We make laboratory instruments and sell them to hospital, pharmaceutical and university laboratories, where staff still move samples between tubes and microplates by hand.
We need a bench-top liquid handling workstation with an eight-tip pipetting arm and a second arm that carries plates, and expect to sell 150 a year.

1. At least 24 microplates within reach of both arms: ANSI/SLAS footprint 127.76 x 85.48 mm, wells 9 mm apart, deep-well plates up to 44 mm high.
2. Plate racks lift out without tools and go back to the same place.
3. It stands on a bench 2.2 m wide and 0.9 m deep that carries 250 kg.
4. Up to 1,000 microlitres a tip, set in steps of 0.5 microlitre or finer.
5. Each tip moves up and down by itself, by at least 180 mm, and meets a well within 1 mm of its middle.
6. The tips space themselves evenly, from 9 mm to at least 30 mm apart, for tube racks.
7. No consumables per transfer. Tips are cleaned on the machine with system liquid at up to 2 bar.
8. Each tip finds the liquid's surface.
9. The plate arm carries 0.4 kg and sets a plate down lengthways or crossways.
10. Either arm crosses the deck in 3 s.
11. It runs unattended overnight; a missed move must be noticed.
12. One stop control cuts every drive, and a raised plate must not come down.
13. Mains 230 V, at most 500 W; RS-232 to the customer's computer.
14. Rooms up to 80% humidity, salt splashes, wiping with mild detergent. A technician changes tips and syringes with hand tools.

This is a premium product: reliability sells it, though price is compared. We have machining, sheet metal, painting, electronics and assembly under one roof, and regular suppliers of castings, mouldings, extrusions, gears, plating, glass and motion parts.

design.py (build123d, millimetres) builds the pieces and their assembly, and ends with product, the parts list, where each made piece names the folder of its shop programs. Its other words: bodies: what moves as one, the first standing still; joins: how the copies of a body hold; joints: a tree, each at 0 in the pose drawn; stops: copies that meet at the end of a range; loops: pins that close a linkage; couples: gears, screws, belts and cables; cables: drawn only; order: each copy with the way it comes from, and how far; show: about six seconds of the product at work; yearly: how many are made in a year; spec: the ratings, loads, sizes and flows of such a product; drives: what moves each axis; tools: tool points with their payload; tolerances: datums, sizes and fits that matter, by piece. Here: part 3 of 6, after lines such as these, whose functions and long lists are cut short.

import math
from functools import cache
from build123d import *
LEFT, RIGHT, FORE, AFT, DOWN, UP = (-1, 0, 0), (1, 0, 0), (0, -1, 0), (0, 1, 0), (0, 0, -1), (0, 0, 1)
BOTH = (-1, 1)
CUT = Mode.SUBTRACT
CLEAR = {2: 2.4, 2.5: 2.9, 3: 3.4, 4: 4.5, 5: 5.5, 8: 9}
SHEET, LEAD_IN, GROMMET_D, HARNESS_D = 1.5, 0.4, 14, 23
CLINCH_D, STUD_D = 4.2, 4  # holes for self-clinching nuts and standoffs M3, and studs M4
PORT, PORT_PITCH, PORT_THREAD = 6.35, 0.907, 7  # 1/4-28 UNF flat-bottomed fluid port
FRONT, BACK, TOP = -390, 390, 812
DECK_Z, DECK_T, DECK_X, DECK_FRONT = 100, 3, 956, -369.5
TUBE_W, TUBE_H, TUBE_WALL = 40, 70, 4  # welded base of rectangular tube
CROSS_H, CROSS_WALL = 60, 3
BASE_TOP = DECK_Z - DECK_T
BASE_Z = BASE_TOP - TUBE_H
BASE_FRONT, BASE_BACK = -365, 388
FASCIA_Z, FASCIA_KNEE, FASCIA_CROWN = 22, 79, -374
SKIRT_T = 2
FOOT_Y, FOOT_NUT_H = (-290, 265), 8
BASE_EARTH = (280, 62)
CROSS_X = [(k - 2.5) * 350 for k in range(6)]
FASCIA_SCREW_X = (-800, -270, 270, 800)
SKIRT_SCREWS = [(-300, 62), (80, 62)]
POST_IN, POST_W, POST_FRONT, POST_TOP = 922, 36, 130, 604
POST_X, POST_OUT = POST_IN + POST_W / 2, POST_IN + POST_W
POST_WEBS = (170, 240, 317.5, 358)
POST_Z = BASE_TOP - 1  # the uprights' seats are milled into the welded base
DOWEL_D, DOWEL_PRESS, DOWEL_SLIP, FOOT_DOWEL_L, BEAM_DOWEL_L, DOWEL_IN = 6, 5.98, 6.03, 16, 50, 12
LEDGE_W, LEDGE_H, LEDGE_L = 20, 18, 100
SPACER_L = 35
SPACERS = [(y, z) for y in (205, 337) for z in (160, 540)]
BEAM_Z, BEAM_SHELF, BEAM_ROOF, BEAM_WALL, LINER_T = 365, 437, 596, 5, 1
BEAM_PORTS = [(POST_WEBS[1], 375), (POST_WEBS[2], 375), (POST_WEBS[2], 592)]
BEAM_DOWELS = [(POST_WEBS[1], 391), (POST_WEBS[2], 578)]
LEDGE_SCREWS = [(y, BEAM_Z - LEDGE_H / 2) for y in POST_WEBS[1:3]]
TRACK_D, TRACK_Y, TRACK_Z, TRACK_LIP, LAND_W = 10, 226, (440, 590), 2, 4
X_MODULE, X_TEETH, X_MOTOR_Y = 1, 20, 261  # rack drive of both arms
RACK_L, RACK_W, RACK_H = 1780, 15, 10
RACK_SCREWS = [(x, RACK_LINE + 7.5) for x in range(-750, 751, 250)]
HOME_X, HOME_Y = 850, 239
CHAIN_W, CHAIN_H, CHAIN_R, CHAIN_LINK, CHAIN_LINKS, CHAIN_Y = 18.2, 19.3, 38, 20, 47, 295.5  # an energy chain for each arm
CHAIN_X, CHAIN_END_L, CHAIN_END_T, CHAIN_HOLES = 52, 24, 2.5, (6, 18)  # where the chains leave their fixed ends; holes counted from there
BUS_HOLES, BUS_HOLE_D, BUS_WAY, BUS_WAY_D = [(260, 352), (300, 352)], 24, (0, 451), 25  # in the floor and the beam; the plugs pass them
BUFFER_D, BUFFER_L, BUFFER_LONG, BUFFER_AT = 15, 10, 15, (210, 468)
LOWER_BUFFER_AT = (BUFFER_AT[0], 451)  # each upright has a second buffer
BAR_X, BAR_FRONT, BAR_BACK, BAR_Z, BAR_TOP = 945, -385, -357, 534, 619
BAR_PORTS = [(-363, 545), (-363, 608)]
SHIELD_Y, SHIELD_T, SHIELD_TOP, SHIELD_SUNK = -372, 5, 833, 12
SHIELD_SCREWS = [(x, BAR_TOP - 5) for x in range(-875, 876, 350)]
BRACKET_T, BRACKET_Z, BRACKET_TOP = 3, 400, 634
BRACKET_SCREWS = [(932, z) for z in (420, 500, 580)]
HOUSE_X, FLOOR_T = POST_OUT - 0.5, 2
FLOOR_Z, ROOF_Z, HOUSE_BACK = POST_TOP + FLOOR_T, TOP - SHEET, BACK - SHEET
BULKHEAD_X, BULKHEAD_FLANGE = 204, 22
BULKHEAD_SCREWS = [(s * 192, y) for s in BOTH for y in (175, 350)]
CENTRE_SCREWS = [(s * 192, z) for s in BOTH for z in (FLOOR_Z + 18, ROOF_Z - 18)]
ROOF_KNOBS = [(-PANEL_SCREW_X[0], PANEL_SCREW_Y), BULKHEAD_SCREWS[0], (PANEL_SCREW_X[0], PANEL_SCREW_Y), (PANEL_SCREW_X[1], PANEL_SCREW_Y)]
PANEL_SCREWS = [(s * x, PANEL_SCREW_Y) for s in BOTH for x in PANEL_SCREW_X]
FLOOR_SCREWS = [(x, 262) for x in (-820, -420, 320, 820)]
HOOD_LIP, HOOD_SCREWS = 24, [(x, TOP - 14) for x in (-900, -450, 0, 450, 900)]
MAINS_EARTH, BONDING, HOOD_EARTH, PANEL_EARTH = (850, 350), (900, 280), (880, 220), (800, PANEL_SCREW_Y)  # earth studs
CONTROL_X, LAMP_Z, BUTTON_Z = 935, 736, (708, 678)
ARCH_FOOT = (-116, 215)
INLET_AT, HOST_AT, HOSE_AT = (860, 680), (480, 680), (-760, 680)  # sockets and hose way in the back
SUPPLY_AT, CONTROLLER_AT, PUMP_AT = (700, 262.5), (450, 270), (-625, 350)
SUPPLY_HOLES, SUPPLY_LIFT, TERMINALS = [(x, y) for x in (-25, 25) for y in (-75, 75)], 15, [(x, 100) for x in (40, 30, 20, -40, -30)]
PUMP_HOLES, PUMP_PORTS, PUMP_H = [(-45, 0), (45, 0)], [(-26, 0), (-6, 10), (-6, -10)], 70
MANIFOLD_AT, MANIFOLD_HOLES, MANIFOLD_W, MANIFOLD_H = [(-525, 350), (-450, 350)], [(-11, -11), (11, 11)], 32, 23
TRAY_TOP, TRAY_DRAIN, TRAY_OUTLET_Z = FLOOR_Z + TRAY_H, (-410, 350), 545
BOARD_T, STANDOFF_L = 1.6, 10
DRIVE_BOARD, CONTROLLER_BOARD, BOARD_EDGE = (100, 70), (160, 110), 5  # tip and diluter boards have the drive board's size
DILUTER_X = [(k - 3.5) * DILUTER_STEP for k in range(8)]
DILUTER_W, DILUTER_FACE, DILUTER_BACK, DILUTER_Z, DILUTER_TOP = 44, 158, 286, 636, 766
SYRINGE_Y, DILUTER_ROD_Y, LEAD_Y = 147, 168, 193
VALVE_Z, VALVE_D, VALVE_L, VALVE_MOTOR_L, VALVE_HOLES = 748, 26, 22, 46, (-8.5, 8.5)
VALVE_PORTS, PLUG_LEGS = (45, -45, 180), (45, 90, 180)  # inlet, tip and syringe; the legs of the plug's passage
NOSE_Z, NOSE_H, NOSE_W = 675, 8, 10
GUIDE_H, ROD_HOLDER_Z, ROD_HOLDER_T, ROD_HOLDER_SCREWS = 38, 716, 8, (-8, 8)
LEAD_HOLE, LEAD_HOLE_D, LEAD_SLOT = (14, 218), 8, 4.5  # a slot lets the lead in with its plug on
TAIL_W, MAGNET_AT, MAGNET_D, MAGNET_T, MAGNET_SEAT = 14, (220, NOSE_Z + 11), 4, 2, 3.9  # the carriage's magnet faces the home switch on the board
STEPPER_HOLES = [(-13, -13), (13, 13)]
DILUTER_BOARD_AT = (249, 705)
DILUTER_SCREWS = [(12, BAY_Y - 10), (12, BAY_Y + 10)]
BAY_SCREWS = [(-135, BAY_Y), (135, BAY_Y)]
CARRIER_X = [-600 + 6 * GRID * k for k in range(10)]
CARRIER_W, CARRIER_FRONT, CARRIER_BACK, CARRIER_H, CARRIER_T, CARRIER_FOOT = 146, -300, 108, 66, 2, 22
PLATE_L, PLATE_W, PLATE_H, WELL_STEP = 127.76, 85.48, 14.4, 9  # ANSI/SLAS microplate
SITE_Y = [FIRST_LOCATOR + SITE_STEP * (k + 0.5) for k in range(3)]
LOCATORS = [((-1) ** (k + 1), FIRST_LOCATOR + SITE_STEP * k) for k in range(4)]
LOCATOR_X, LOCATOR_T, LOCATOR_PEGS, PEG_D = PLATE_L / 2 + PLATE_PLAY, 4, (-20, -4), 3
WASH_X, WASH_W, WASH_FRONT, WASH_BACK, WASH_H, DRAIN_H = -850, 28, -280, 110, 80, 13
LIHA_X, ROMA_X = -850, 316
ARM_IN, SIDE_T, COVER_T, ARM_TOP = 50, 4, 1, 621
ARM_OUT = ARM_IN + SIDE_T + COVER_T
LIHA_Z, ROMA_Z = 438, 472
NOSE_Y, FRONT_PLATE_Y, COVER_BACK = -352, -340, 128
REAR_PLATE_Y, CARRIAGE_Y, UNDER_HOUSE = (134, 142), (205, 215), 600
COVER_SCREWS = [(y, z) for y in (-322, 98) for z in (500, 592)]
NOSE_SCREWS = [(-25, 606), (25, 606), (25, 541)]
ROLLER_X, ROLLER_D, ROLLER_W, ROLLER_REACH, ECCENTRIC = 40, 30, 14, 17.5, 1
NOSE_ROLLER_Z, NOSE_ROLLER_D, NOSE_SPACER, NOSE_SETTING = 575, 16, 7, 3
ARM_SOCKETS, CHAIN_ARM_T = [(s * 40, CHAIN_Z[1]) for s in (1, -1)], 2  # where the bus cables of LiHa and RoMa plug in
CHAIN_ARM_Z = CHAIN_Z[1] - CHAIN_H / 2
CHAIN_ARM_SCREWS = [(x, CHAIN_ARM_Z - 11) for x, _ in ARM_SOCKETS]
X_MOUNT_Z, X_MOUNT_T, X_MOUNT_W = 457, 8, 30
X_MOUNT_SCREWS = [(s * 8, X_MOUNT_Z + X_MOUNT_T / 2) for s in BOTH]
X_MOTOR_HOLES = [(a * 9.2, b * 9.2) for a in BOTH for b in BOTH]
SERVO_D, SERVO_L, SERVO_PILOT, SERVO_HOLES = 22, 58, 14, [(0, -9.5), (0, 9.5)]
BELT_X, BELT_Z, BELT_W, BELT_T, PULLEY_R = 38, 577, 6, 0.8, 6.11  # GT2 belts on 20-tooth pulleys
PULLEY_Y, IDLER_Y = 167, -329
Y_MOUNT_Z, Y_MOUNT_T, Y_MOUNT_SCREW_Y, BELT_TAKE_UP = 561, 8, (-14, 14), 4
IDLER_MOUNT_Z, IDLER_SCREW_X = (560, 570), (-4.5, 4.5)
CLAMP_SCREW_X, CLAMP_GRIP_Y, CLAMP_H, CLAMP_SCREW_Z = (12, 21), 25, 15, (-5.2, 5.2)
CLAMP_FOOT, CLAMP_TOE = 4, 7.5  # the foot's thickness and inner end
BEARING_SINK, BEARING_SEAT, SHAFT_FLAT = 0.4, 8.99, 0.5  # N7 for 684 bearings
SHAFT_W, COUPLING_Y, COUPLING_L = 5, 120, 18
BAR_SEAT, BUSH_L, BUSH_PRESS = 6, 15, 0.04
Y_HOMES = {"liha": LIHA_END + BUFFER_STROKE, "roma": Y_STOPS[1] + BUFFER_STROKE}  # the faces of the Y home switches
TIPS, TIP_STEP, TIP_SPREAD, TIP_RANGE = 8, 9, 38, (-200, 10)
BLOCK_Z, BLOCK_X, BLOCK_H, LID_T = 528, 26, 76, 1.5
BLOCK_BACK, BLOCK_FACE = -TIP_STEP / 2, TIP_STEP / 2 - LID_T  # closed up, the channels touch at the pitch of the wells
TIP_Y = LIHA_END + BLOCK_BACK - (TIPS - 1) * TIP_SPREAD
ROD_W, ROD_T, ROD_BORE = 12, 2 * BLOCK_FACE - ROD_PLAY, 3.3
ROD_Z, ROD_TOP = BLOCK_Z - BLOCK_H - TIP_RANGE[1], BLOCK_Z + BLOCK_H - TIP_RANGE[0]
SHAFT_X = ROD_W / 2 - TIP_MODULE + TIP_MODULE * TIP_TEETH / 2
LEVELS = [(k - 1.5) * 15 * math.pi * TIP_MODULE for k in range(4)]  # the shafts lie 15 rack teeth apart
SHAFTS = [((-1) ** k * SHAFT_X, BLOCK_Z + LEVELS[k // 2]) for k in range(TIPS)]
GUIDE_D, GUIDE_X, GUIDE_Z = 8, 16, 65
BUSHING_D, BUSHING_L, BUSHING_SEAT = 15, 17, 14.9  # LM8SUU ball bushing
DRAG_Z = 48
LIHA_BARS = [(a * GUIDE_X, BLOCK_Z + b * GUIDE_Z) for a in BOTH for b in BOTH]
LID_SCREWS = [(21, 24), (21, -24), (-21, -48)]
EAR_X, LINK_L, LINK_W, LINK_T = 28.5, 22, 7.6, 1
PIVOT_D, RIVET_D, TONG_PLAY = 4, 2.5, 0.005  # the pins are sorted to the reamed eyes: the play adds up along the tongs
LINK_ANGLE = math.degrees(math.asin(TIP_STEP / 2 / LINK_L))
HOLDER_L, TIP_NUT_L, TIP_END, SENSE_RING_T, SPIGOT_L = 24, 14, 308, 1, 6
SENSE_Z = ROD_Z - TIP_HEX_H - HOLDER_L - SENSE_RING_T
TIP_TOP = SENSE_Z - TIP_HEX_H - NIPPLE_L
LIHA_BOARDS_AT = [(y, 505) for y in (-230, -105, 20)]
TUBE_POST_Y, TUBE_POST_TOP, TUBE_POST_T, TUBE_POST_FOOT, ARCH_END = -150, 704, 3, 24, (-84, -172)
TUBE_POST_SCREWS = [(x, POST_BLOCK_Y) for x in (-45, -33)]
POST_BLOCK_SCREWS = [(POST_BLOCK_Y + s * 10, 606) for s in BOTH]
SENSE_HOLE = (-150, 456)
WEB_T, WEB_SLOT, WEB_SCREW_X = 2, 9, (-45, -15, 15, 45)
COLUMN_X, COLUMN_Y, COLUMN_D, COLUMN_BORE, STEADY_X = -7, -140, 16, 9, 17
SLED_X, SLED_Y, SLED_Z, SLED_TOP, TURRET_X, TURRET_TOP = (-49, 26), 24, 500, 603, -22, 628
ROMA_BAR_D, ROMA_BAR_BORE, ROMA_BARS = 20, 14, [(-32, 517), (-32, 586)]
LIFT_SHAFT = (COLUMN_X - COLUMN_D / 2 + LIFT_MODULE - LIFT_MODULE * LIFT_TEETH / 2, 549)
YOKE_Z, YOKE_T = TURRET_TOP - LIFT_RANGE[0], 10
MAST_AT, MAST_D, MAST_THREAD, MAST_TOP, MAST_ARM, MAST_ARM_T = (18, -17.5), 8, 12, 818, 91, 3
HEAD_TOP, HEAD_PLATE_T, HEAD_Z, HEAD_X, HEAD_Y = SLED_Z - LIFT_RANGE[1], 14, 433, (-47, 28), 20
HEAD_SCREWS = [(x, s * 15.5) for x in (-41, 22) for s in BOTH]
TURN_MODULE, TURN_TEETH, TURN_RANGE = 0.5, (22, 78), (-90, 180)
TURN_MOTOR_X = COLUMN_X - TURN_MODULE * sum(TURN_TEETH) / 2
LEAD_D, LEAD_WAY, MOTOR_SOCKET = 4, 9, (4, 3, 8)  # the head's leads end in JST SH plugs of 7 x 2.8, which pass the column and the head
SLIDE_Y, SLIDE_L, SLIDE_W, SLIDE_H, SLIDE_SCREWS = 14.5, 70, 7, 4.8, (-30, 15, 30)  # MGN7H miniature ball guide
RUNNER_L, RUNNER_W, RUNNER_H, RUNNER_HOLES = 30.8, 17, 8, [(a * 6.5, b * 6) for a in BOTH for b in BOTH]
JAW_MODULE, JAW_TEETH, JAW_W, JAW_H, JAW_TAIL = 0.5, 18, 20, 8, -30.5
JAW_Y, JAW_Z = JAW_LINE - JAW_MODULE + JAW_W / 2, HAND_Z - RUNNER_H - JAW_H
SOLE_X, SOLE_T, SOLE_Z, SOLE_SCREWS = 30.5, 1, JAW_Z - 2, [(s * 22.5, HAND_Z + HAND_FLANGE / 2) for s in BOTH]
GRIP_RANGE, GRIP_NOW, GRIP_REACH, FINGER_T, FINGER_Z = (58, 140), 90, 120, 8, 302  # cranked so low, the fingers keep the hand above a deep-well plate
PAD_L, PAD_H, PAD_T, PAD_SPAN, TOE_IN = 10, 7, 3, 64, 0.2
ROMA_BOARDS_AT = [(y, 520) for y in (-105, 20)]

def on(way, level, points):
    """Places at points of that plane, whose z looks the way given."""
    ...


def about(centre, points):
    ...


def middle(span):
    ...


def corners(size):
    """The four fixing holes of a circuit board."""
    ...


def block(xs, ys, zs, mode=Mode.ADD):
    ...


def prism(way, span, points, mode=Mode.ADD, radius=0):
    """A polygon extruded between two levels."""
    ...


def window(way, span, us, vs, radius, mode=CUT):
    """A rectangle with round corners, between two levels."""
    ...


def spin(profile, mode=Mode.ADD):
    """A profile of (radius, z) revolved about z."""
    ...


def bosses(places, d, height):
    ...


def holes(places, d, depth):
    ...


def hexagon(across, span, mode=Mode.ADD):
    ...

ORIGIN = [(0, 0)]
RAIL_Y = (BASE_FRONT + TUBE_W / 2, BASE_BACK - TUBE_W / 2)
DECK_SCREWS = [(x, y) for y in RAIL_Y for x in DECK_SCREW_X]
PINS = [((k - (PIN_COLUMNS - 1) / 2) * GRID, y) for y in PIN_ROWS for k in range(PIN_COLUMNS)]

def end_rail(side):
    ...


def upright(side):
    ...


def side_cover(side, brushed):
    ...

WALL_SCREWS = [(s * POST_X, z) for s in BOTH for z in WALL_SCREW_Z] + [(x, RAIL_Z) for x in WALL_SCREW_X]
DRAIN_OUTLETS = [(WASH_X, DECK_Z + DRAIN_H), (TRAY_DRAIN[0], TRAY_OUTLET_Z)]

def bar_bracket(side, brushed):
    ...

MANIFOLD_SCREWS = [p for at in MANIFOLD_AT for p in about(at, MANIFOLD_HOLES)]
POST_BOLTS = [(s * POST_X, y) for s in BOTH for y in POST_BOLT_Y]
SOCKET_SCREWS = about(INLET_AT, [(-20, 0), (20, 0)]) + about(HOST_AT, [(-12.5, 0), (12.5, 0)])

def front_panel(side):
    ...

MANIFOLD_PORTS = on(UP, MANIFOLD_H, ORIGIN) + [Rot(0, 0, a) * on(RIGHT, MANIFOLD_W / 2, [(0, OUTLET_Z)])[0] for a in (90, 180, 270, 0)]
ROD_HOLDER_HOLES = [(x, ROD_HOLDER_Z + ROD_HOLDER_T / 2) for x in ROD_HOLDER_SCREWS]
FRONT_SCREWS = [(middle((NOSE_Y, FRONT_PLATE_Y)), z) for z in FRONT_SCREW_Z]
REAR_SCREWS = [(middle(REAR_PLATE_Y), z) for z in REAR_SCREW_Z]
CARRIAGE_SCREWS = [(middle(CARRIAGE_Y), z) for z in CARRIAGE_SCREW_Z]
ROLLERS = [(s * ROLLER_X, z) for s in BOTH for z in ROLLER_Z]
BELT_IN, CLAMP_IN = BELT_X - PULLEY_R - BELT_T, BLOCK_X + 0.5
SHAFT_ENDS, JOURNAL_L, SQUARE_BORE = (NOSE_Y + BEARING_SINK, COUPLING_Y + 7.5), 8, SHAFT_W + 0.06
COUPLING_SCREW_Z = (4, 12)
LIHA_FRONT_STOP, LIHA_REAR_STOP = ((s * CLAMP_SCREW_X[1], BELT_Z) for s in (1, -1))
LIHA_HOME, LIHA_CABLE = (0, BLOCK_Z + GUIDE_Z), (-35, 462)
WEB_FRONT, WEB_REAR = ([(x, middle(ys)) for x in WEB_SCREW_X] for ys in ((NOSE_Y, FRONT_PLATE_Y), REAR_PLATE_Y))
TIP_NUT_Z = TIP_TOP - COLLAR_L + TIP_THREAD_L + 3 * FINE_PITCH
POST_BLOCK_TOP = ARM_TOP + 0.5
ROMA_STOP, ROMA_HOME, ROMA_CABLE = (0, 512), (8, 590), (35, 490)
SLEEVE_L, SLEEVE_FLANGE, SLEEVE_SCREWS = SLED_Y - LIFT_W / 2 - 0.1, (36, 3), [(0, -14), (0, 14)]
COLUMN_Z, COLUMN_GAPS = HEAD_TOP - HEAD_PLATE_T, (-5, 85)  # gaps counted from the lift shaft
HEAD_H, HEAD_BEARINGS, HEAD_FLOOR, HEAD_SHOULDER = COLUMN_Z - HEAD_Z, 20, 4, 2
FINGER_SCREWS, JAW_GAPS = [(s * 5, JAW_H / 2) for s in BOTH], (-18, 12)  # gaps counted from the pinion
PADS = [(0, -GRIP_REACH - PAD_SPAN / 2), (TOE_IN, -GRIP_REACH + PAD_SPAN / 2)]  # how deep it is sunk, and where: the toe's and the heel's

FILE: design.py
def finger(side):
    """A cranked blade on the end of its jaw. The heel's pad is sunk by as much as the finger splays, so that both pads press alike."""
    with BuildPart() as blade:
        y, top, edge, end, heel = -side * JAW_Y, JAW_Z + JAW_H, FINGER_Z + PAD_H + 2, PADS[0][1] - PAD_L / 2 - 1, PADS[1][1]
        front, back = y - JAW_W / 2, y + JAW_W / 2
        prism(RIGHT, (0, side * FINGER_T), [(end, FINGER_Z), (heel + 25, FINGER_Z), (back, SOLE_Z - 15), (back, top), (front, top), (front, SOLE_Z), (-40, SOLE_Z),
                                            (heel, edge + 10), (end, edge)], radius=3.5)
        block((0, side * TOE_IN), (heel - PAD_L / 2 - 1, heel + PAD_L / 2 + 1), (FINGER_Z, top), CUT)
        holes(on(RIGHT, FINGER_T * (side > 0), about((y, JAW_Z), FINGER_SCREWS)), CLEAR[3], FINGER_T)
    return blade.part


def make_left_finger():
    return finger(-1)


def make_right_finger():
    return finger(1)


@cache
def make_finger_pad():
    with BuildPart() as pad:
        window(RIGHT, (-PAD_T, 0), (-PAD_L / 2, PAD_L / 2), (0, PAD_H), 2, Mode.ADD)
    return pad.part


def make_left_rail():
    return end_rail(-1)


def make_right_rail():
    return end_rail(1)


def make_left_upright():
    return upright(-1)


def make_right_upright():
    return upright(1)


def make_left_side_cover(brushed=True):
    return side_cover(-1, brushed)


def make_right_side_cover(brushed=True):
    return side_cover(1, brushed)


def make_left_bracket(brushed=True):
    return bar_bracket(-1, brushed)


def make_right_bracket(brushed=True):
    return bar_bracket(1, brushed)


def make_left_panel():
    return front_panel(-1)


def make_right_panel():
    return front_panel(1)


# ================================================================ Bought parts
@cache
def screw(name):
    """ISO 4762, 7380 and 10642 socket screws, and ISO 4026 set screws."""
    standard, size = name.split(" M")
    d, length = map(float, size.split("x"))
    r = d / 2
    shank = [(0, -length), (r - 0.12 * d, -length), (r, 0.12 * d - length)]
    cap = {2: 3.8, 2.5: 4.5, 3: 5.5, 4: 7, 5: 8.5, 8: 13}[d] / 2
    button = {2.5: 4.7, 3: 5.7, 4: 7.6, 5: 9.5, 8: 14}.get(d, 0) / 2
    head = {"ISO4762": [(r, 0), (cap, 0), (cap, 0.9 * d), (cap - 0.1 * d, d)],
            "ISO7380": [(r, 0), (button, 0), (button, 0.08 * d), (0.9 * button, 0.22 * d), (0.7 * button, 0.42 * d), (0.4 * button, 0.55 * d)],
            "ISO10642": [(r, -0.62 * d), (1.12 * d, 0)],
            "ISO4026": [(r, 0)]}[standard]
    top = head[-1][1]
    with BuildPart() as part:
        spin([*shank, *head, (0, top)])
        hexagon({"ISO4762": 0.8, "ISO4026": 0.5}.get(standard, 0.62) * d, (top - 0.45 * d, top), CUT)
    return part.part


@cache
def ring(bore, d, length):
    """A bush, a bar, a bearing's ring or a standoff, standing on z = 0."""
    with BuildPart() as part:
        spin([(bore / 2, 0), (d / 2, 0), (d / 2, length), (bore / 2, length)])
    return part.part


@cache
def nut(d, across, height):
    with BuildPart() as part:
        hexagon(across, (0, height))
        holes(on(DOWN, 0, ORIGIN), d, height)
    return part.part


@cache
def turned(*profile):
    with BuildPart() as part:
        spin(profile)
    return part.part


def ground_shaft(bore, d, length):
    """A ground shaft with a lead-in at each end."""
    r = d / 2
    return turned((bore / 2, 0), (r - 0.5, 0), (r, 1), (r, length - 1), (r - 0.5, length), (bore / 2, length))


def stud(d, length, body_d, height):
    """A round body on z = 0 with a threaded stud under it: a buffer or a thumb screw."""
    return turned((0, -length), (d / 2, -length), (d / 2, 0), (body_d / 2, 0), (body_d / 2, height - 1), (body_d / 2 - 1, height), (0, height))


@cache
def levelling_foot():
    with BuildPart() as foot:
        spin([(0, 0), (20, 0), (20, 4), (10, 7), (5, 7), (5, 45), (0, 45)])
        hexagon(14, (7, 11))
    return foot.part


@cache
def lock_nut(d, across, metal, height):
    """ISO 10511, with its nylon collar."""
    with BuildPart() as part:
        hexagon(across, (0, metal))
        bosses(on(UP, metal, ORIGIN), 0.9 * across, height - metal)
        holes(on(DOWN, 0, ORIGIN), d, height)
    return part.part


@cache
def slotted_nut():
    with BuildPart() as part:
        spin([(5, 0), (7, 0), (9, 1), (9, 5), (7.5, 5), (7.5, 7.6), (5, 7.6)])
        with PolarLocations(9, 4):
            Box(2.8, 3, 12, mode=CUT)
    return part.part


def plain_bush(shaft):
    return ring(shaft + 0.03, shaft + 2 + BUSH_PRESS, BUSH_L)


def dowel(d, length):
    r = d / 2 + 0.006
    return turned((0, 0), (r - 0.2, 0), (r, 0.6), (r, length - 0.6), (r - 0.2, length), (0, length))


def magnet():
    r, t = MAGNET_D / 2, MAGNET_T
    return turned((0, 0), (r - 0.2, 0), (r, 0.2), (r, t - 0.2), (r - 0.2, t), (0, t))


def clinch_nut():
    return turned((1.5, -0.9), (CLINCH_D / 2, -0.9), (CLINCH_D / 2, 0), (3.15, 0), (3.15, 1.5), (1.5, 1.5))


def drag_plunger():
    return turned((0, 0), (0.75, 0), (0.75, 0.3), (1.5, 0.3), (1.5, 7.3), (0, 7.3))


@cache
def hex_spacer(length):
    with BuildPart() as spacer:
        hexagon(7, (0, length))
        bosses(on(DOWN, 0, ORIGIN), 4, 6)
        holes(on(UP, length, ORIGIN), 4, 10)
    return spacer.part


@cache
def motor_case(d, length, pilot, shaft, screw_d, screws, socket=0):
    """Gearhead, motor and encoder below the face at z = 0; socket: how far below it one stands out toward +x."""
    with BuildPart() as case:
        r, gearhead, cap = d / 2, -0.4 * length, 6 - length
        spin([(0, -length), (r - 1, -length), (r - 1, cap), (r - 0.3, cap), (r - 0.3, gearhead), (r, gearhead), (r, 0), (pilot / 2, 0), (pilot / 2, 1.5), (0, 1.5)])
        holes(on(UP, 1.5, ORIGIN), shaft + 0.05, 9.5)
        holes(on(UP, 0, screws), screw_d, 2.5 * screw_d)
        if socket:
            reach, w, h = MOTOR_SOCKET
            block((r - 1, r + reach), (-w / 2, w / 2), (-socket - h / 2, -socket + h / 2))
    return case.part


@cache
def motor_shaft(d, length, flat=0):
    with BuildPart() as shaft:
        spin([(0, -8), (d / 2, -8), (d / 2, length - 0.3), (d / 2 - 0.3, length), (0, length)])
        if flat:
            block((d / 2 - SHAFT_FLAT, d), (-d, d), (length - flat, length), CUT)
    return shaft.part


def servo_case(length=SERVO_L, socket=0):
    return motor_case(SERVO_D, length, SERVO_PILOT, 4, 2, tuple(SERVO_HOLES), socket)


@cache
def slide_rail():
    """It hangs under z = 0."""
    with BuildPart() as rail:
        block((-SLIDE_L / 2, SLIDE_L / 2), (-SLIDE_W / 2, SLIDE_W / 2), (-SLIDE_H, 0))
        for s in BOTH:
            block((-SLIDE_L / 2, SLIDE_L / 2), (s * (SLIDE_W / 2 - 0.6), s * SLIDE_W / 2), (-3.8, -2.6), CUT)
        mouths = on(DOWN, -SLIDE_H, [(15 * k, 0) for k in range(-2, 3)])
        holes(mouths, CLEAR[2], SLIDE_H)
        holes(mouths, 4.2, 2.3)
    return rail.part


@cache
def slide_runner():
    with BuildPart() as runner:
        ends = (-RUNNER_L / 2, RUNNER_L / 2)
        block(ends, (-RUNNER_W / 2, RUNNER_W / 2), (-RUNNER_H, -1.5))
        block(ends, (-SLIDE_W / 2 - 0.2, SLIDE_W / 2 + 0.2), (-SLIDE_H - 0.2, 0), CUT)
        for s in BOTH:
            block(ends, (s * (SLIDE_W / 2 - 0.595), s * (SLIDE_W / 2 + 0.2)), (-3.795, -2.605))
        holes(on(DOWN, -RUNNER_H, RUNNER_HOLES), 2, 2.5)
    return runner.part


@cache
def stepper_case():
    """NEMA 14, with its encoder's cap."""
    with BuildPart() as case:
        window(UP, (-23, 0), (-17.5, 17.5), (-17.5, 17.5), 3, Mode.ADD)
        bosses(on(DOWN, -23, ORIGIN), 30, 6)
        bosses(on(UP, 0, ORIGIN), 22, 1.5)
        holes(on(UP, 1.5, ORIGIN), 8.05, 9.5)
        holes(on(UP, 0, STEPPER_HOLES), 3, 6)
    return case.part


VALVE_PORT_Z = DILUTER_FACE - SYRINGE_Y


def valve_ports(angles):
    """Places on the valve's rim; the valve's z looks to the front, its y up."""
    return [Rot(0, 0, a) * on(AFT, VALVE_D / 2 - 0.5, [(0, VALVE_PORT_Z)])[0] for a in angles]


@cache
def valve_body():
    with BuildPart() as body:
        spin([(0, 0), (VALVE_D / 2, 0), (VALVE_D / 2, VALVE_L - 1), (VALVE_D / 2 - 1, VALVE_L), (0, VALVE_L)])
        ports = valve_ports(VALVE_PORTS)
        with Locations(*ports):
            Cylinder(5, 1, align=(Align.CENTER, Align.CENTER, Align.MIN), mode=CUT)
        holes(ports, PORT, 6)
        holes(ports, 1.5, VALVE_D / 2)
        holes(on(DOWN, 0, ORIGIN), 8.05, VALVE_L - 5)
        holes(on(UP, VALVE_L, [(x, 0) for x in VALVE_HOLES]), CLEAR[3], VALVE_L)
        holes(on(UP, VALVE_L, [(x, 0) for x in VALVE_HOLES]), 6, 3.5)
    return body.part


@cache
def valve_plug():
    """Its passage joins the inlet to the syringe to fill, the syringe to the tip to dose, and the inlet to the tip to wash; the third leg is then blind."""
    with BuildPart() as plug:
        spin([(0, 0.05), (4, 0.05), (4, VALVE_L - 5.05), (0, VALVE_L - 5.05)])
        holes(valve_ports(PLUG_LEGS), 1.5, VALVE_D / 2)
        window(UP, (0, 7), (-2.02, 1.52), (-2.02, 2.02), 0)
    return plug.part


BARREL_L = 45
BARREL_TOP = VALVE_Z - VALVE_D / 2 + 0.5


@cache
def syringe_barrel():
    return turned((3.25, -BARREL_L), (5, -BARREL_L), (5, -8), (4.9, -8), (4.9, 0), (PORT / 2, 0), (PORT / 2, 6), (0.75, 6), (0.75, -6), (3.25, -6))


@cache
def syringe_plunger():
    with BuildPart() as plunger:
        top = BARREL_TOP - 6.6 - NOSE_Z - NOSE_H
        spin([(0, 0), (4, 0), (4, 5.5), (1.5, 5.5), (1.5, top - 6), (3.23, top - 6), (3.23, top), (0, top)])
        holes(on(DOWN, 0, ORIGIN), 3, 5)
    return plunger.part


def fitting():
    return turned((1.1, -6), (PORT / 2, -6), (PORT / 2, 0), (4, 0), (4, 8), (1.1, 8))


def ferrule_fitting(bore):
    """Its ferrule seals on the port's flat bottom."""
    r, end = bore / 2, -PORT_THREAD - 3 * PORT_PITCH
    return turned((r, end), (2.6, end), (2.6, -5.5), (PORT / 2, -5.5), (PORT / 2, 1), (4, 1), (4, 8), (r, 8))


@cache
def drain_fitting():
    with BuildPart() as part:
        hexagon(13, (0, 20))
        bosses(on(DOWN, 0, ORIGIN), 10, 7)
        holes(on(UP, 20, ORIGIN), 8.1, 16)
        holes(on(UP, 20, ORIGIN), 6.5, 27)
    return part.part


@cache
def roller_stud():
    """Its thread stands off the wheel's axis, to set the preload."""
    with BuildPart() as part:
        reach = TRACK_Y - CARRIAGE_Y[1]
        hexagon(13, (0, reach - ROLLER_W / 2 - 0.5))
        bosses(on(UP, 1, [(ECCENTRIC, 0)]), 10, reach + ROLLER_W / 2 - 1)
        bosses(on(DOWN, 0, ORIGIN), 8, 21)
    return part.part


@cache
def roller_wheel():
    with BuildPart() as wheel:
        spin([(5.03, -ROLLER_W / 2), (ROLLER_D / 2, -ROLLER_W / 2), (ROLLER_D / 2, ROLLER_W / 2), (5.03, ROLLER_W / 2)])
        Torus(ROLLER_REACH, TRACK_D / 2 + 0.02, mode=CUT)
    return wheel.part

@cache
def chain_end():
    """The chain leaves it toward -x, at x = 0."""
    with BuildPart() as end:
        block((0, CHAIN_END_L), (-CHAIN_W / 2, CHAIN_W / 2), (0, CHAIN_H))
        block((0, CHAIN_END_L), (-5, 5), (CHAIN_END_T, CHAIN_H), CUT)
        holes(on(DOWN, 0, [(x, 0) for x in CHAIN_HOLES]), CLEAR[3], CHAIN_END_T)
    return end.part


@cache
def arm_socket():
    with BuildPart() as socket:
        hexagon(14, (0, 4))
        spin([(0, -9), (6, -9), (6, 15), (5, 15), (5, 7), (0, 7)])
    return socket.part


def belt_wheel(bore):
    """Twenty grooves between two flanges, about z = 0."""
    spin([(bore / 2, -4.5), (8, -4.5), (8, -3.5), (PULLEY_R, -3.5), (PULLEY_R, 3.5), (8, 3.5), (8, 4.5), (bore / 2, 4.5)])
    with PolarLocations(PULLEY_R - 0.15, 20):
        Cylinder(0.6, 7, mode=CUT)


PULLEY_SCREW_Z = -6.3


@cache
def pulley():
    with BuildPart() as wheel:
        belt_wheel(4)
        spin([(2, -10.5), (6, -10.5), (6, -4.5), (2, -4.5)])
        holes(on(RIGHT, 6, [(0, PULLEY_SCREW_Z)]), 3, 6)
    return wheel.part


@cache
def idler_wheel():
    with BuildPart() as wheel:
        belt_wheel(5.05)
    return wheel.part


@cache
def belt():
    with BuildPart() as band:
        with BuildSketch(Plane.XY.offset(-BELT_W / 2)):
            SlotCenterToCenter(PULLEY_Y - IDLER_Y, 2 * (PULLEY_R + BELT_T), rotation=90)
            SlotCenterToCenter(PULLEY_Y - IDLER_Y, 2 * PULLEY_R, rotation=90, mode=CUT)
        extrude(amount=BELT_W)
    return band.part


TONG_SHOULDER, TONG_THREAD = 2 * LINK_T + 0.25, 6


def shoulder_screw():
    r = (PIVOT_D - TONG_PLAY) / 2
    return turned((0, -TONG_SHOULDER - TONG_THREAD), (1.5, -TONG_SHOULDER - TONG_THREAD), (1.5, -TONG_SHOULDER), (r, -TONG_SHOULDER), (r, 0), (3.5, 0), (3.5, 1.8), (0, 1.8))


def grommet(bore, hole, t, cone=2.5):
    """Its rim lies on z = 0."""
    r = hole / 2
    return turned((bore / 2, -t - cone), (r, -t - cone), (r + 0.6, -t), (r, -t), (r, 0), (r + 1.5, 0), (r + 1.5, 2), (bore / 2, 2))


@cache
def ring_lug():
    with BuildPart() as lug:
        spin([(2.15, 0), (4, 0), (4, 0.8), (2.15, 0.8)])
        block((-2, 2), (-10, -3), (0, 0.8))
        block((-2, 2), (-15, -8), (0, 3.5))
    return lug.part


def gland():
    return turned((7.5, -12), (10, -12), (10, 0), (13, 0), (13, 20), (12, 24), (10.1, 24), (10.1, 2), (7.5, 2))


@cache
def panel_button():
    with BuildPart() as button:
        window(UP, (0, 3), (-9, 9), (-12, 12), 1.5, Mode.ADD)
        window(UP, (3, 5), (-6.5, 6.5), (-9.5, 9.5), 1, Mode.ADD)
        bosses(on(DOWN, 0, ORIGIN), 12, 20)
    return button.part


@cache
def panel_socket(body, plate, mouth, screws):
    """A flange on z = 0 with two screw holes, the body behind it and the plug's mouth in it."""
    with BuildPart() as socket:
        for (w, h), span, mode in ((body[:2], (-body[2], 0), Mode.ADD), (plate, (0, 2), Mode.ADD), (mouth, (-6, 2), CUT)):
            window(UP, span, (-w / 2, w / 2), (-h / 2, h / 2), 2, mode)
        holes(on(UP, 2, [(-screws, 0), (screws, 0)]), 3.2, 2)
    return socket.part


@cache
def power_supply():
    with BuildPart() as supply:
        block((-57.5, 57.5), (-107.5, 107.5), (0, 50))
        holes(on(UP, 50, TERMINALS), 5, 10)  # the wires' entries in the terminal cover
        holes(on(UP, 50, [(0, -45)]), 58, 2)  # fan
        holes(on(DOWN, 0, SUPPLY_HOLES), 4, 7)
    return supply.part


@cache
def wash_pump():
    with BuildPart() as pump:
        block((-52, 52), (-22, 22), (0, 3))
        block((-36, 4), (-22, 22), (3, PUMP_H))
        bosses(on(RIGHT, 4, [(0, 26)]), 36, 34)
        bosses(on(UP, PUMP_H, PUMP_PORTS[:1]), 14, 12)  # push-in inlet
        bosses(on(UP, PUMP_H, PUMP_PORTS[1:]), 9, 12)  # push-in outlets
        holes(on(UP, 3, PUMP_HOLES), CLEAR[4], 3)
    return pump.part


@cache
def cable_clip():
    with BuildPart() as clip:
        window(UP, (0, 14), (-28, 7), (-6, 6), 2, Mode.ADD)
        holes(on(RIGHT, 7, [(0, 9)]), 6, 35)
        holes(on(UP, 14, ORIGIN), 6, 11)
        holes(on(UP, 3, ORIGIN), CLEAR[3], 3)
    return clip.part


@cache
def microplate():
    with BuildPart() as plate:
        window(UP, (0, 2.5), (-PLATE_L / 2, PLATE_L / 2), (-PLATE_W / 2, PLATE_W / 2), 3, Mode.ADD)
        window(UP, (2.5, PLATE_H), (2 - PLATE_L / 2, PLATE_L / 2 - 2), (2 - PLATE_W / 2, PLATE_W / 2 - 2), 2, Mode.ADD)
        with Locations((0, 0, PLATE_H)):
            with GridLocations(WELL_STEP, WELL_STEP, 12, 8):
                Cylinder(3.4, 11, align=(Align.CENTER, Align.CENTER, Align.MAX), mode=CUT)
    return plate.part


# ================================================================ Where the copies stand
def within(frames, places):
    """Those places in each of the frames."""
    return [frame * place for frame in frames for place in places]


def lifted(places, by):
    return [place * Pos(0, 0, by) for place in places]


def both_sides(x, points):
    return on(LEFT, -x, points) + on(RIGHT, x, points)


def set_screws(tips, length):
    """Set screws along +x, whose tips bear at (radius, z)."""
    return [on(RIGHT, radius + length, [(0, z)])[0] for radius, z in tips]


HERE = Location()
LIHA, ROMA = ARMS = [Pos(LIHA_X, 0, 0), Pos(ROMA_X, 0, 0)]
SLED = ROMA * Pos(0, COLUMN_Y, 0)
HAND = SLED * Pos(COLUMN_X, 0, 0)
DILUTERS = [Pos(x, 0, 0) for x in DILUTER_X]
VALVES = within(DILUTERS, on(FORE, DILUTER_FACE, [(0, VALVE_Z)]))
CARRIERS = [Pos(x, 0, DECK_Z) for x in CARRIER_X]
MANIFOLDS = on(UP, TRAY_TOP, MANIFOLD_AT)
X_MOUNTS = within(ARMS, [Pos(0, X_MOTOR_Y, X_MOUNT_Z)])
X_TURNS = [Rot(0, 0, 90 + math.degrees(x % (math.pi * X_MODULE) / (X_MODULE * X_TEETH / 2))) for x in (LIHA_X, ROMA_X)]
X_PINIONS = [arm * Pos(0, X_MOTOR_Y, BEAM_SHELF + 1) * turn for arm, turn in zip(ARMS, X_TURNS)]
CHAIN_ENDS = [at * Rot(0, 0, 90 + 90 * s) for s, arm in zip(BOTH, ARMS) for at in (Pos(s * CHAIN_X, CHAIN_Y, BEAM_SHELF), arm * Pos(s * CHAIN_END_L / 2, CHAIN_Y, CHAIN_ARM_Z))]
BELT_SIDES = [(LIHA, 1), (LIHA, -1), (ROMA, 1)]
BELTS = [arm * Pos(s * BELT_X, 0, 0) for arm, s in BELT_SIDES]
PULLEYS = [at * Pos(0, PULLEY_Y, 0) * Rot(0, 0, 90 - 90 * s) for at, (_, s) in zip(BELTS, BELT_SIDES)]
CHANNELS = [LIHA * Pos(0, TIP_Y + k * TIP_STEP, BLOCK_Z) * Rot(0, 0, 180 * (k % 2)) for k in range(TIPS)]
RODS = lifted(CHANNELS, -BLOCK_Z)
CLAMPS = [*within(CHANNELS[::TIPS - 1], [Pos(0, BLOCK_BACK, BELT_Z - BLOCK_Z)]), SLED * Pos(0, -SLED_Y, BELT_Z)]
DRIVE_SHAFTS = [(LIHA, at, 180 * (at[0] < 0)) for at in SHAFTS] + [(ROMA, LIFT_SHAFT, 0)]
TONG_X = (EAR_X + 0.05, EAR_X + LINK_T + 0.15)
TONG_RISE = LINK_L * math.cos(math.radians(LINK_ANGLE))
BOARDS = (within([LIHA], on(RIGHT, STANDOFF_L - ARM_IN - SIDE_T, LIHA_BOARDS_AT)) + [ROMA * at * Rot(0, 0, 180) for at in on(LEFT, ARM_IN + SIDE_T - STANDOFF_L, ROMA_BOARDS_AT)]
          + within(DILUTERS, [on(RIGHT, STANDOFF_L - DILUTER_W / 2, [DILUTER_BOARD_AT])[0] * Rot(0, 0, -90)]))
CONTROLLER = Pos(*CONTROLLER_AT, POST_TOP + STANDOFF_L)
BOARD_HOLES = within(BOARDS, on(UP, 0, corners(DRIVE_BOARD))) + within([CONTROLLER], on(UP, 0, corners(CONTROLLER_BOARD)))
GLANDS = [Pos(*ARCH_FOOT, TOP), LIHA * Pos(*ARCH_END, TUBE_POST_TOP)]
CONTROLS = on(FORE, POST_FRONT, [(CONTROL_X, z) for z in (LAMP_Z, *BUTTON_Z)])
JAW_SIDES = [HAND * Rot(0, 0, a) for a in (0, 180)]
JAWS = within(JAW_SIDES, [Pos(0, -JAW_Y, JAW_Z)])
ROD_SEATS = [(COLUMN_X, COLUMN_D), (STEADY_X, GUIDE_D)]
TURN_PHASE, GRIP_PHASE = Rot(0, 0, 180 / TURN_TEETH[0]), Rot(0, 0, 90)
MAST = SLED * Pos(*MAST_AT, 0)
FEET = [(s * (DECK_X - TUBE_W / 2), y) for s in BOTH for y in FOOT_Y]
LEDGE_AT = middle(POST_WEBS[1:3]), BEAM_Z - LEDGE_H / 2
X_SWITCHES = within(ARMS, [Pos(0, HOME_Y, 0)])
Y_SWITCHES = [arm * on(AFT, 0, [at])[0] for arm, at in zip(ARMS, (LIHA_HOME, ROMA_HOME))]
SENSE_RINGS = [rod * Rot(0, 0, 180 * (k % 2)) * Pos(0, 0, SENSE_Z) for k, rod in enumerate(RODS)]
SHEET_NUTS = [(host, at) for s, panel, bulkhead in ((-1, "Left panel-1", "Bulkhead-1"), (1, "Right panel-1", "Bulkhead-2"))
              for host, screws in ((panel, PANEL_SCREWS), (bulkhead, BULKHEAD_SCREWS))
              for way, z in ((DOWN, ROOF_Z - SHEET), (UP, FLOOR_Z + SHEET)) for at in on(way, z, [p for p in screws if p[0] * s > 0])]
SHEET_NUTS += [(f"Bulkhead-{1 + (p[0] > 0)}", on(AFT, POST_FRONT + 2 * SHEET, [p])[0]) for p in CENTRE_SCREWS]
SHEET_NUTS += [("Housing floor-1", at) for at in on(DOWN, POST_TOP, MANIFOLD_SCREWS) + on(FORE, HOUSE_BACK - FLOOR_T, HOOD_SCREWS)]

# Earth points: the sheet's bare face, how thick it is, and the ways that the lugs on it point
EARTH_POINTS = [(Pos(*MAINS_EARTH, FLOOR_Z), FLOOR_T, [0]), (Pos(*BONDING, FLOOR_Z), FLOOR_T, [-90, 180, 0, 90]),
                (on(DOWN, ROOF_Z, [HOOD_EARTH])[0], SHEET, [0]), (Pos(*PANEL_EARTH, FLOOR_Z + SHEET), SHEET, [180]), (on(RIGHT, DECK_X, [BASE_EARTH])[0], 0, [180])]
WASHER_T, LUG_T = 0.5, 0.8
EARTH_LUGS = [at * Pos(0, 0, WASHER_T + LUG_T * k) * Rot(0, 0, turn) for at, _, turns in EARTH_POINTS for k, turn in enumerate(turns)]
EARTH_TOPS = [at * Pos(0, 0, WASHER_T + LUG_T * len(turns)) for at, _, turns in EARTH_POINTS]


def along_shafts(way, y):
    return [arm * on(way, y, [at])[0] * Rot(0, 0, turn) for arm, at, turn in DRIVE_SHAFTS]


def link_place(k, layer, turned_over=False):
    """The tong link of that layer on channel k: the inner ones lean back, the outer ones forward."""
    angle = 90 + (2 * layer - 1) * LINK_ANGLE + 180 * turned_over
    return LIHA * on(RIGHT, TONG_X[layer], [(TIP_Y + k * TIP_STEP, BLOCK_Z)])[0] * Rot(0, 0, angle)


TONG_RIVETS = [(TIP_Y + (k + 0.5) * TIP_STEP, BLOCK_Z + s * TONG_RISE) for k in range(TIPS - 1) for s in (1, -1)]

PLACES = {
    # Base and deck
    "Cross rail": [Pos(x, 0, BASE_TOP - CROSS_H / 2) for x in CROSS_X],
    "Foot weld nut": on(DOWN, BASE_Z, FEET),
    "Foot": on(UP, 0, FEET),
    "Foot lock nut": on(DOWN, BASE_Z - FOOT_NUT_H, FEET),
    "Deck pin": on(UP, DECK_Z, PINS),
    "Deck screw": on(UP, DECK_Z, DECK_SCREWS),
    "Fascia screw": on(DOWN, FASCIA_Z, [(x, RAIL_Y[0]) for x in FASCIA_SCREW_X]),
    "Skirt": [Pos(-DECK_X - SKIRT_T, 0, 0), Pos(DECK_X, 0, 0)],
    "Skirt screw": both_sides(DECK_X + SKIRT_T, SKIRT_SCREWS),
    # Uprights, X beam and front bar
    "Base bolt": on(DOWN, BASE_TOP - TUBE_WALL, POST_BOLTS),
    "Foot dowel": on(DOWN, POST_Z + DOWEL_IN, [(s * POST_X, y) for s in BOTH for y in POST_WEBS[1:3]]),
    "Beam ledge": on(RIGHT, -POST_IN, [LEDGE_AT]) + on(LEFT, POST_IN, [LEDGE_AT]),
    "Ledge screw": on(RIGHT, LEDGE_W - 5.5 - POST_IN, LEDGE_SCREWS) + on(LEFT, POST_IN - LEDGE_W + 5.5, LEDGE_SCREWS),
    "Beam dowel": both_sides(POST_OUT - BEAM_DOWEL_L, BEAM_DOWELS),
    "Beam bolt": both_sides(POST_OUT, BEAM_PORTS),
    "Track": on(RIGHT, 0.5 - POST_IN, [(TRACK_Y, z) for z in TRACK_Z]),
    "Rack screw": on(UP, BEAM_SHELF + RACK_H, RACK_SCREWS),
    "Home flag screw": on(UP, BEAM_SHELF, [(s * HOME_X, HOME_Y) for s in BOTH]),
    "Buffer": on(RIGHT, -POST_IN, [BUFFER_AT]) + on(LEFT, POST_IN, [BUFFER_AT]) + on(RIGHT, LIHA_X + ARM_IN, [BUFFER_AT]) + on(LEFT, ROMA_X - ARM_IN, [BUFFER_AT])
        + within([LIHA], on(AFT, FRONT_PLATE_Y - CLAMP_FOOT, [LIHA_FRONT_STOP])) + within([ROMA], on(AFT, FRONT_PLATE_Y, [ROMA_STOP]))
        + on(RIGHT, -POST_IN, [LOWER_BUFFER_AT]) + on(LEFT, POST_IN, [LOWER_BUFFER_AT]),
    "Long buffer": [arm * on(FORE, REAR_PLATE_Y[0], [at])[0] for arm, at in zip(ARMS, (LIHA_REAR_STOP, ROMA_STOP))],
    "Cover spacer": both_sides(POST_OUT, SPACERS),
    "Side cover screw": both_sides(POST_OUT + SPACER_L + SHEET, SPACERS),
    "Wall screw": on(AFT, BASE_BACK + SHEET, WALL_SCREWS),
    "Bracket screw": on(FORE, POST_FRONT - BRACKET_T, [(s * x, z) for s in BOTH for x, z in BRACKET_SCREWS]),
    "Bar screw": both_sides(BAR_X + BRACKET_T, BAR_PORTS),
    "Shield screw": on(AFT, SHIELD_Y + SHIELD_T / 2 + 12, SHIELD_SCREWS),
    # Top housing
    "Floor bolt": on(UP, FLOOR_Z, POST_BOLTS),
    "Floor screw": on(UP, FLOOR_Z, FLOOR_SCREWS),
    "Bulkhead": [Pos(s * BULKHEAD_X, 0, (FLOOR_Z + ROOF_Z) / 2) * Rot(0, 90 - 90 * s, 0) for s in BOTH],
    "Sheet nut": [at for _, at in SHEET_NUTS],
    "Centre screw": on(FORE, POST_FRONT, CENTRE_SCREWS),
    "Panel screw": on(DOWN, POST_TOP, PANEL_SCREWS + BULKHEAD_SCREWS),
    "Hood screw": on(UP, TOP, [p for p in PANEL_SCREWS + BULKHEAD_SCREWS if p not in ROOF_KNOBS]) + on(AFT, BACK, HOOD_SCREWS),
    "Roof knob": on(UP, TOP, ROOF_KNOBS),
    "Arch gland": GLANDS,
    "Gland nut": [at * Pos(0, 0, -t - 6) for at, t in zip(GLANDS, (SHEET, TUBE_POST_T))],
    "Control nut": lifted(CONTROLS, -SHEET - 6),
    "Socket screw": on(AFT, HOUSE_BACK + 2, SOCKET_SCREWS),
    "Socket nut": [at * Rot(0, 0, 30) for at in on(FORE, HOUSE_BACK - FLOOR_T, SOCKET_SCREWS)],
    "Hose grommet": on(AFT, HOUSE_BACK, [HOSE_AT]),
    "Drain grommet": on(AFT, BASE_BACK + SHEET, DRAIN_OUTLETS),
    "Bus grommet": on(UP, FLOOR_Z, BUS_HOLES),
    "Lead grommet": within(DILUTERS, on(UP, DILUTER_Z + SHEET, [LEAD_HOLE])),
    "Supply screw": on(DOWN, POST_TOP, about(SUPPLY_AT, SUPPLY_HOLES)),
    "Supply spacer": on(DOWN, FLOOR_Z + SUPPLY_LIFT, about(SUPPLY_AT, SUPPLY_HOLES)),
    "Earth stud": [at * Pos(0, 0, -t) for at, t, _ in EARTH_POINTS[:-1]],
    "Earth lock washer": [at for at, *_ in EARTH_POINTS],
    "Earth lug": EARTH_LUGS,
    "Earth nut": EARTH_TOPS[:-1],
    "Earth screw": EARTH_TOPS[-1:],
    "Pump screw": on(DOWN, POST_TOP, about(PUMP_AT, PUMP_HOLES)),
    "Pump nut": on(UP, TRAY_TOP + 3, about(PUMP_AT, PUMP_HOLES)),
    "Manifold": MANIFOLDS,
    "Manifold screw": on(UP, TRAY_TOP + MANIFOLD_H - 3.5, MANIFOLD_SCREWS),
    "Fitting": within(VALVES, valve_ports(VALVE_PORTS[:2])),
    "Outlet fitting": within(MANIFOLDS, MANIFOLD_PORTS[1:]),
    "Feed fitting": within(MANIFOLDS, MANIFOLD_PORTS[:1]),
    # Boards
    "Tip board": BOARDS[:2],
    "Drive board": BOARDS[2:-TIPS],
    "Diluter board": BOARDS[-TIPS:],
    "Standoff": lifted(BOARD_HOLES, -STANDOFF_L),
    "Board screw": lifted(BOARD_HOLES, BOARD_T),
    # Diluters
    "Bay screw": on(DOWN, POST_TOP, BAY_SCREWS),
    "Diluter frame": DILUTERS,
    "Diluter screw": within(DILUTERS, on(UP, DILUTER_Z + SHEET, DILUTER_SCREWS)),
    "Plunger motor": within(DILUTERS, [Pos(0, LEAD_Y, DILUTER_Z)]),
    "Lead screw": within(DILUTERS, [Pos(0, LEAD_Y, DILUTER_Z)]),
    "Plunger motor screw": within(DILUTERS, on(UP, DILUTER_Z + SHEET, about((0, LEAD_Y), STEPPER_HOLES))),
    "Diluter rod": within(DILUTERS, [Pos(0, DILUTER_ROD_Y, DILUTER_Z + SHEET)]),
    "Diluter rod screw": within(DILUTERS, on(DOWN, DILUTER_Z, [(0, DILUTER_ROD_Y)])),
    "Rod holder": within(DILUTERS, [Pos(0, DILUTER_ROD_Y, ROD_HOLDER_Z)]),
    "Rod holder screw": within(DILUTERS, on(FORE, DILUTER_FACE, ROD_HOLDER_HOLES)),
    "Plunger carriage": lifted(DILUTERS, NOSE_Z),
    "Lead nut": within(DILUTERS, [Pos(0, LEAD_Y, NOSE_Z)]),
    "Home magnet": within(DILUTERS, on(LEFT, MAGNET_T - TAIL_W / 2, [MAGNET_AT])),
    "Valve motor": lifted(VALVES, -SHEET),
    "Valve shaft": lifted(VALVES, -SHEET),
    "Valve": VALVES,
    "Valve plug": VALVES,
    "Valve screw": within(VALVES, on(UP, VALVE_L - 3.5, [(x, 0) for x in VALVE_HOLES])),
    "Syringe barrel": within(DILUTERS, [Pos(0, SYRINGE_Y, BARREL_TOP)]),
    "Syringe plunger": within(DILUTERS, [Pos(0, SYRINGE_Y, NOSE_Z + NOSE_H)]),
    "Plunger screw": within(DILUTERS, on(DOWN, NOSE_Z, [(0, SYRINGE_Y)])),
    # Carriers and wash station
    "Carrier": CARRIERS,
    "Locator": within(CARRIERS, [Pos(s * LOCATOR_X, y, CARRIER_H) * Rot(0, 0, 90 - 90 * s) for s, y in LOCATORS]),
    "Microplate": within(CARRIERS[:1], [Pos(0, y, CARRIER_H) for y in SITE_Y]),
    "Drain fitting": on(AFT, WASH_BACK, DRAIN_OUTLETS[:1]) + on(DOWN, FLOOR_Z, [TRAY_DRAIN]),
    # X carriages
    "X carriage": ARMS,
    "Roller stud": within(ARMS, on(AFT, CARRIAGE_Y[1], ROLLERS)),
    "Roller": within(ARMS, on(AFT, TRACK_Y, about((ECCENTRIC, 0), ROLLERS))),
    "Roller nut": within(ARMS, on(FORE, CARRIAGE_Y[0], ROLLERS)),
    "Arm socket": [arm * on(AFT, CARRIAGE_Y[1], [at])[0] for arm, at in zip(ARMS, ARM_SOCKETS)],
    "Chain arm": ARMS,
    "Chain arm screw": within(ARMS, on(AFT, CARRIAGE_Y[1] + CHAIN_ARM_T, CHAIN_ARM_SCREWS)),
    "Fixed chain end": CHAIN_ENDS[::2],
    "Moving chain end": CHAIN_ENDS[1::2],
    "Trough screw": within(CHAIN_ENDS[::2], on(UP, CHAIN_END_T, [(x, 0) for x in CHAIN_HOLES])),
    "Chain end screw": within(CHAIN_ENDS[1::2], on(UP, CHAIN_END_T, [(x, 0) for x in CHAIN_HOLES])),
    "X motor mount": X_MOUNTS,
    "X mount screw": within(ARMS, on(FORE, CARRIAGE_Y[0], X_MOUNT_SCREWS)),
    "X motor": within(X_MOUNTS, on(DOWN, X_MOUNT_T, ORIGIN)),
    "X motor shaft": [at * turn * on(DOWN, X_MOUNT_T, ORIGIN)[0] for at, turn in zip(X_MOUNTS, X_TURNS)],
    "X motor screw": within(X_MOUNTS, on(DOWN, 0, X_MOTOR_HOLES)),
    "X pinion": X_PINIONS,
    "X pinion screw": within(X_PINIONS, set_screws([(2.5, RACK_H + 3.5)], 5)),
    "X home switch": lifted(X_SWITCHES, BEAM_SHELF + 5.5),
    "Y home switch": [at * Pos(0, 0, y) for at, y in zip(Y_SWITCHES, Y_HOMES.values())],
    "Switch nut": [at for pair in zip(lifted(X_SWITCHES, X_MOUNT_Z + X_MOUNT_T), lifted(Y_SWITCHES, REAR_PLATE_Y[1])) for at in pair],
    # Arm frames and covers
    "Harness grommet": [arm * on(FORE, REAR_PLATE_Y[0], [at])[0] for arm, at in zip(ARMS, (LIHA_CABLE, ROMA_CABLE))],
    "Sense grommet": within([LIHA], on(LEFT, -ARM_OUT, [SENSE_HOLE])),
    "Front plate screw": within(ARMS, both_sides(ARM_IN + SIDE_T, FRONT_SCREWS)),
    "Rear plate screw": within(ARMS, both_sides(ARM_IN + SIDE_T, REAR_SCREWS)),
    "Carriage screw": within(ARMS, both_sides(ARM_IN + SIDE_T, CARRIAGE_SCREWS)),
    "Web screw": within([LIHA], on(DOWN, LIHA_Z + 4 - WEB_T, WEB_FRONT + WEB_REAR)),
    "Arm cover screw": within(ARMS, both_sides(ARM_OUT, COVER_SCREWS)),
    "Nose screw": within(ARMS, on(FORE, NOSE_Y - SHEET, NOSE_SCREWS)),
    "Roller spacer": within(ARMS, on(FORE, NOSE_Y, [(0, NOSE_ROLLER_Z)])),
    "Nose bearing": within(ARMS, on(FORE, NOSE_Y - NOSE_SPACER, [(0, NOSE_ROLLER_Z)])),
    "Nose roller": within(ARMS, on(FORE, NOSE_Y - NOSE_SPACER, [(0, NOSE_ROLLER_Z)])),
    "Nose roller screw": within(ARMS, on(FORE, NOSE_Y - NOSE_SPACER - 5, [(0, NOSE_ROLLER_Z)])),
    "Nose roller nut": within(ARMS, on(AFT, FRONT_PLATE_Y, [(0, NOSE_ROLLER_Z)])),
    # Belt drives: LiHa Y, spread, RoMa Y
    "Y motor mount": lifted(PULLEYS, Y_MOUNT_Z),
    "Y mount screw": within(PULLEYS, on(RIGHT, ARM_IN + SIDE_T - BELT_X, [(y, Y_MOUNT_Z + Y_MOUNT_T / 2) for y in Y_MOUNT_SCREW_Y])),
    "Belt motor": lifted(PULLEYS, Y_MOUNT_Z),
    "Belt motor shaft": lifted(PULLEYS, Y_MOUNT_Z),
    "Belt motor screw": within(PULLEYS, on(UP, Y_MOUNT_Z + Y_MOUNT_T, SERVO_HOLES)),
    "Pulley": lifted(PULLEYS, BELT_Z),
    "Pulley screw": within(PULLEYS, set_screws([(1.5, BELT_Z + PULLEY_SCREW_Z)], 4)),
    "Idler mount": within(BELTS, [Pos(0, IDLER_Y, IDLER_MOUNT_Z[0])]),
    "Idler mount screw": within(BELTS, on(FORE, NOSE_Y + 3.5, [(x, middle(IDLER_MOUNT_Z)) for x in IDLER_SCREW_X])),
    "Idler sleeve": within(BELTS, [Pos(0, IDLER_Y, IDLER_MOUNT_Z[1])]),
    "Idler": within(BELTS, [Pos(0, IDLER_Y, BELT_Z)]),
    "Idler screw": within(BELTS, [Pos(0, IDLER_Y, IDLER_MOUNT_Z[1] + 12)]),
    "Belt": within(BELTS, [Pos(0, (PULLEY_Y + IDLER_Y) / 2, BELT_Z)]),
    "Belt clamp": CLAMPS,
    "Belt clamp screw": within(CLAMPS, on(FORE, -CLAMP_FOOT, [(x, 0) for x in CLAMP_SCREW_X])),
    "Belt cap": within(CLAMPS, on(RIGHT, BELT_IN + BELT_T, [(CLAMP_GRIP_Y, 0)])),
    "Belt cap screw": within(CLAMPS, on(RIGHT, BELT_IN + BELT_T + SHEET, [(CLAMP_GRIP_Y, z) for z in CLAMP_SCREW_Z])),
    # Square shafts: eight tips and the gripper's lift
    "Tip motor": along_shafts(FORE, REAR_PLATE_Y[1])[:TIPS],
    "Tip motor shaft": along_shafts(FORE, REAR_PLATE_Y[1])[:TIPS],
    "Shaft motor screw": within(along_shafts(FORE, REAR_PLATE_Y[0]), on(UP, 0, SERVO_HOLES)),
    "Coupling": along_shafts(AFT, COUPLING_Y),
    "Coupling motor screw": within(along_shafts(AFT, COUPLING_Y), set_screws([(2 - SHAFT_FLAT, COUPLING_SCREW_Z[1])], 3)),
    "Coupling shaft screw": within(along_shafts(AFT, COUPLING_Y), set_screws([(2 - SHAFT_FLAT, COUPLING_SCREW_Z[0])], 3)),
    "Square shaft": along_shafts(AFT, SHAFT_ENDS[0]),
    "Shaft bearing inner": along_shafts(AFT, SHAFT_ENDS[0]),
    "Shaft bearing outer": along_shafts(AFT, SHAFT_ENDS[0]),
    # Pipetting channels
    "LiHa bar": within([LIHA], on(AFT, NOSE_Y, LIHA_BARS)),
    "Channel block": CHANNELS,
    "Channel bushing": within(CHANNELS, on(AFT, -BUSHING_L / 2, [(GUIDE_X, s * GUIDE_Z) for s in BOTH])),
    "Drag plunger": within(CHANNELS, on(LEFT, -ROD_W / 2, [(0, DRAG_Z)])),
    "Channel lid": within(CHANNELS, [Pos(0, BLOCK_FACE, 0)]),
    "Lid screw": within(CHANNELS, on(AFT, BLOCK_FACE + LID_T, LID_SCREWS)),
    "Tip pinion": [at * on(AFT, BLOCK_BACK + 0.1, [(SHAFT_X, LEVELS[k // 2])])[0] * Rot(0, 0, 180) for k, at in enumerate(CHANNELS)],
    "Tip rod": lifted(RODS, ROD_Z),
    "Rod cap": lifted(RODS, ROD_TOP),
    "Holder stud": lifted(RODS, ROD_Z),
    "Tip holder": lifted(RODS, SENSE_Z + SENSE_RING_T),
    "Sense ring": SENSE_RINGS,
    "Tip seat": lifted(RODS, SENSE_Z),
    "Tip collar": lifted(RODS, TIP_TOP),
    "Tip nut": lifted(RODS, TIP_NUT_Z),
    "Tip": lifted(RODS, TIP_END),
    "Long link": [link_place(k, layer) for k in range(1, TIPS - 1) for layer in (0, 1)],
    "Short link": [link_place(0, 0), link_place(0, 1, True), link_place(TIPS - 1, 0, True), link_place(TIPS - 1, 1)],
    "Tong rivet": within([LIHA], [on(*((RIGHT, TONG_X[1] + LINK_T), (LEFT, TONG_X[0]))[k % 2], [at])[0] for k, at in enumerate(TONG_RIVETS)]),
    "Tong screw": within([LIHA], on(RIGHT, EAR_X + TONG_SHOULDER, [(TIP_Y + k * TIP_STEP, BLOCK_Z) for k in range(TIPS)])),
    "Post block screw": within([LIHA], on(LEFT, -ARM_IN - SIDE_T, POST_BLOCK_SCREWS)),
    "Tube post screw": within([LIHA], on(UP, POST_BLOCK_TOP + TUBE_POST_T, TUBE_POST_SCREWS)),
    # Gripper arm
    "RoMa bar": within([ROMA], on(AFT, NOSE_Y, ROMA_BARS)),
    "Sled bushing": within([SLED], on(FORE, 0, ROMA_BARS) + on(AFT, 0, ROMA_BARS)),

    "Column bush": within([SLED], [Pos(COLUMN_X, 0, z) for z in (SLED_Z, TURRET_TOP - BUSH_L)]),
    "Small bush": within([SLED], [Pos(STEADY_X, 0, z) for z in (SLED_Z, TURRET_TOP - BUSH_L)]),
    "Sleeve screw": within([SLED], on(AFT, SLED_Y + SLEEVE_FLANGE[1], about(LIFT_SHAFT, SLEEVE_SCREWS))),
    "Column screw": [SLED * on(FORE, -d / 2 - 3.99, [(x, z)])[0] for z in (COLUMN_Z + HEAD_PLATE_T / 2, YOKE_Z + YOKE_T / 2) for x, d in ROD_SEATS],
    "Mast screw": within([MAST], [Pos(0, 0, MAST_TOP + MAST_ARM_T), Pos(MAST_ARM, 0, MAST_TOP + MAST_ARM_T + 3)]),
    "Head screw": within([SLED], on(UP, HEAD_TOP - 3.5, HEAD_SCREWS)),
    "Turn motor screw": within([SLED], on(DOWN, HEAD_Z, about((TURN_MOTOR_X, 0), SERVO_HOLES))),
    "Head bearing inner": within([HAND], [Pos(0, 0, HEAD_Z + HEAD_SHOULDER), Pos(0, 0, HEAD_Z + HEAD_BEARINGS - 5)]),
    "Head bearing outer": within([HAND], [Pos(0, 0, HEAD_Z + HEAD_SHOULDER), Pos(0, 0, HEAD_Z + HEAD_BEARINGS - 5)]),
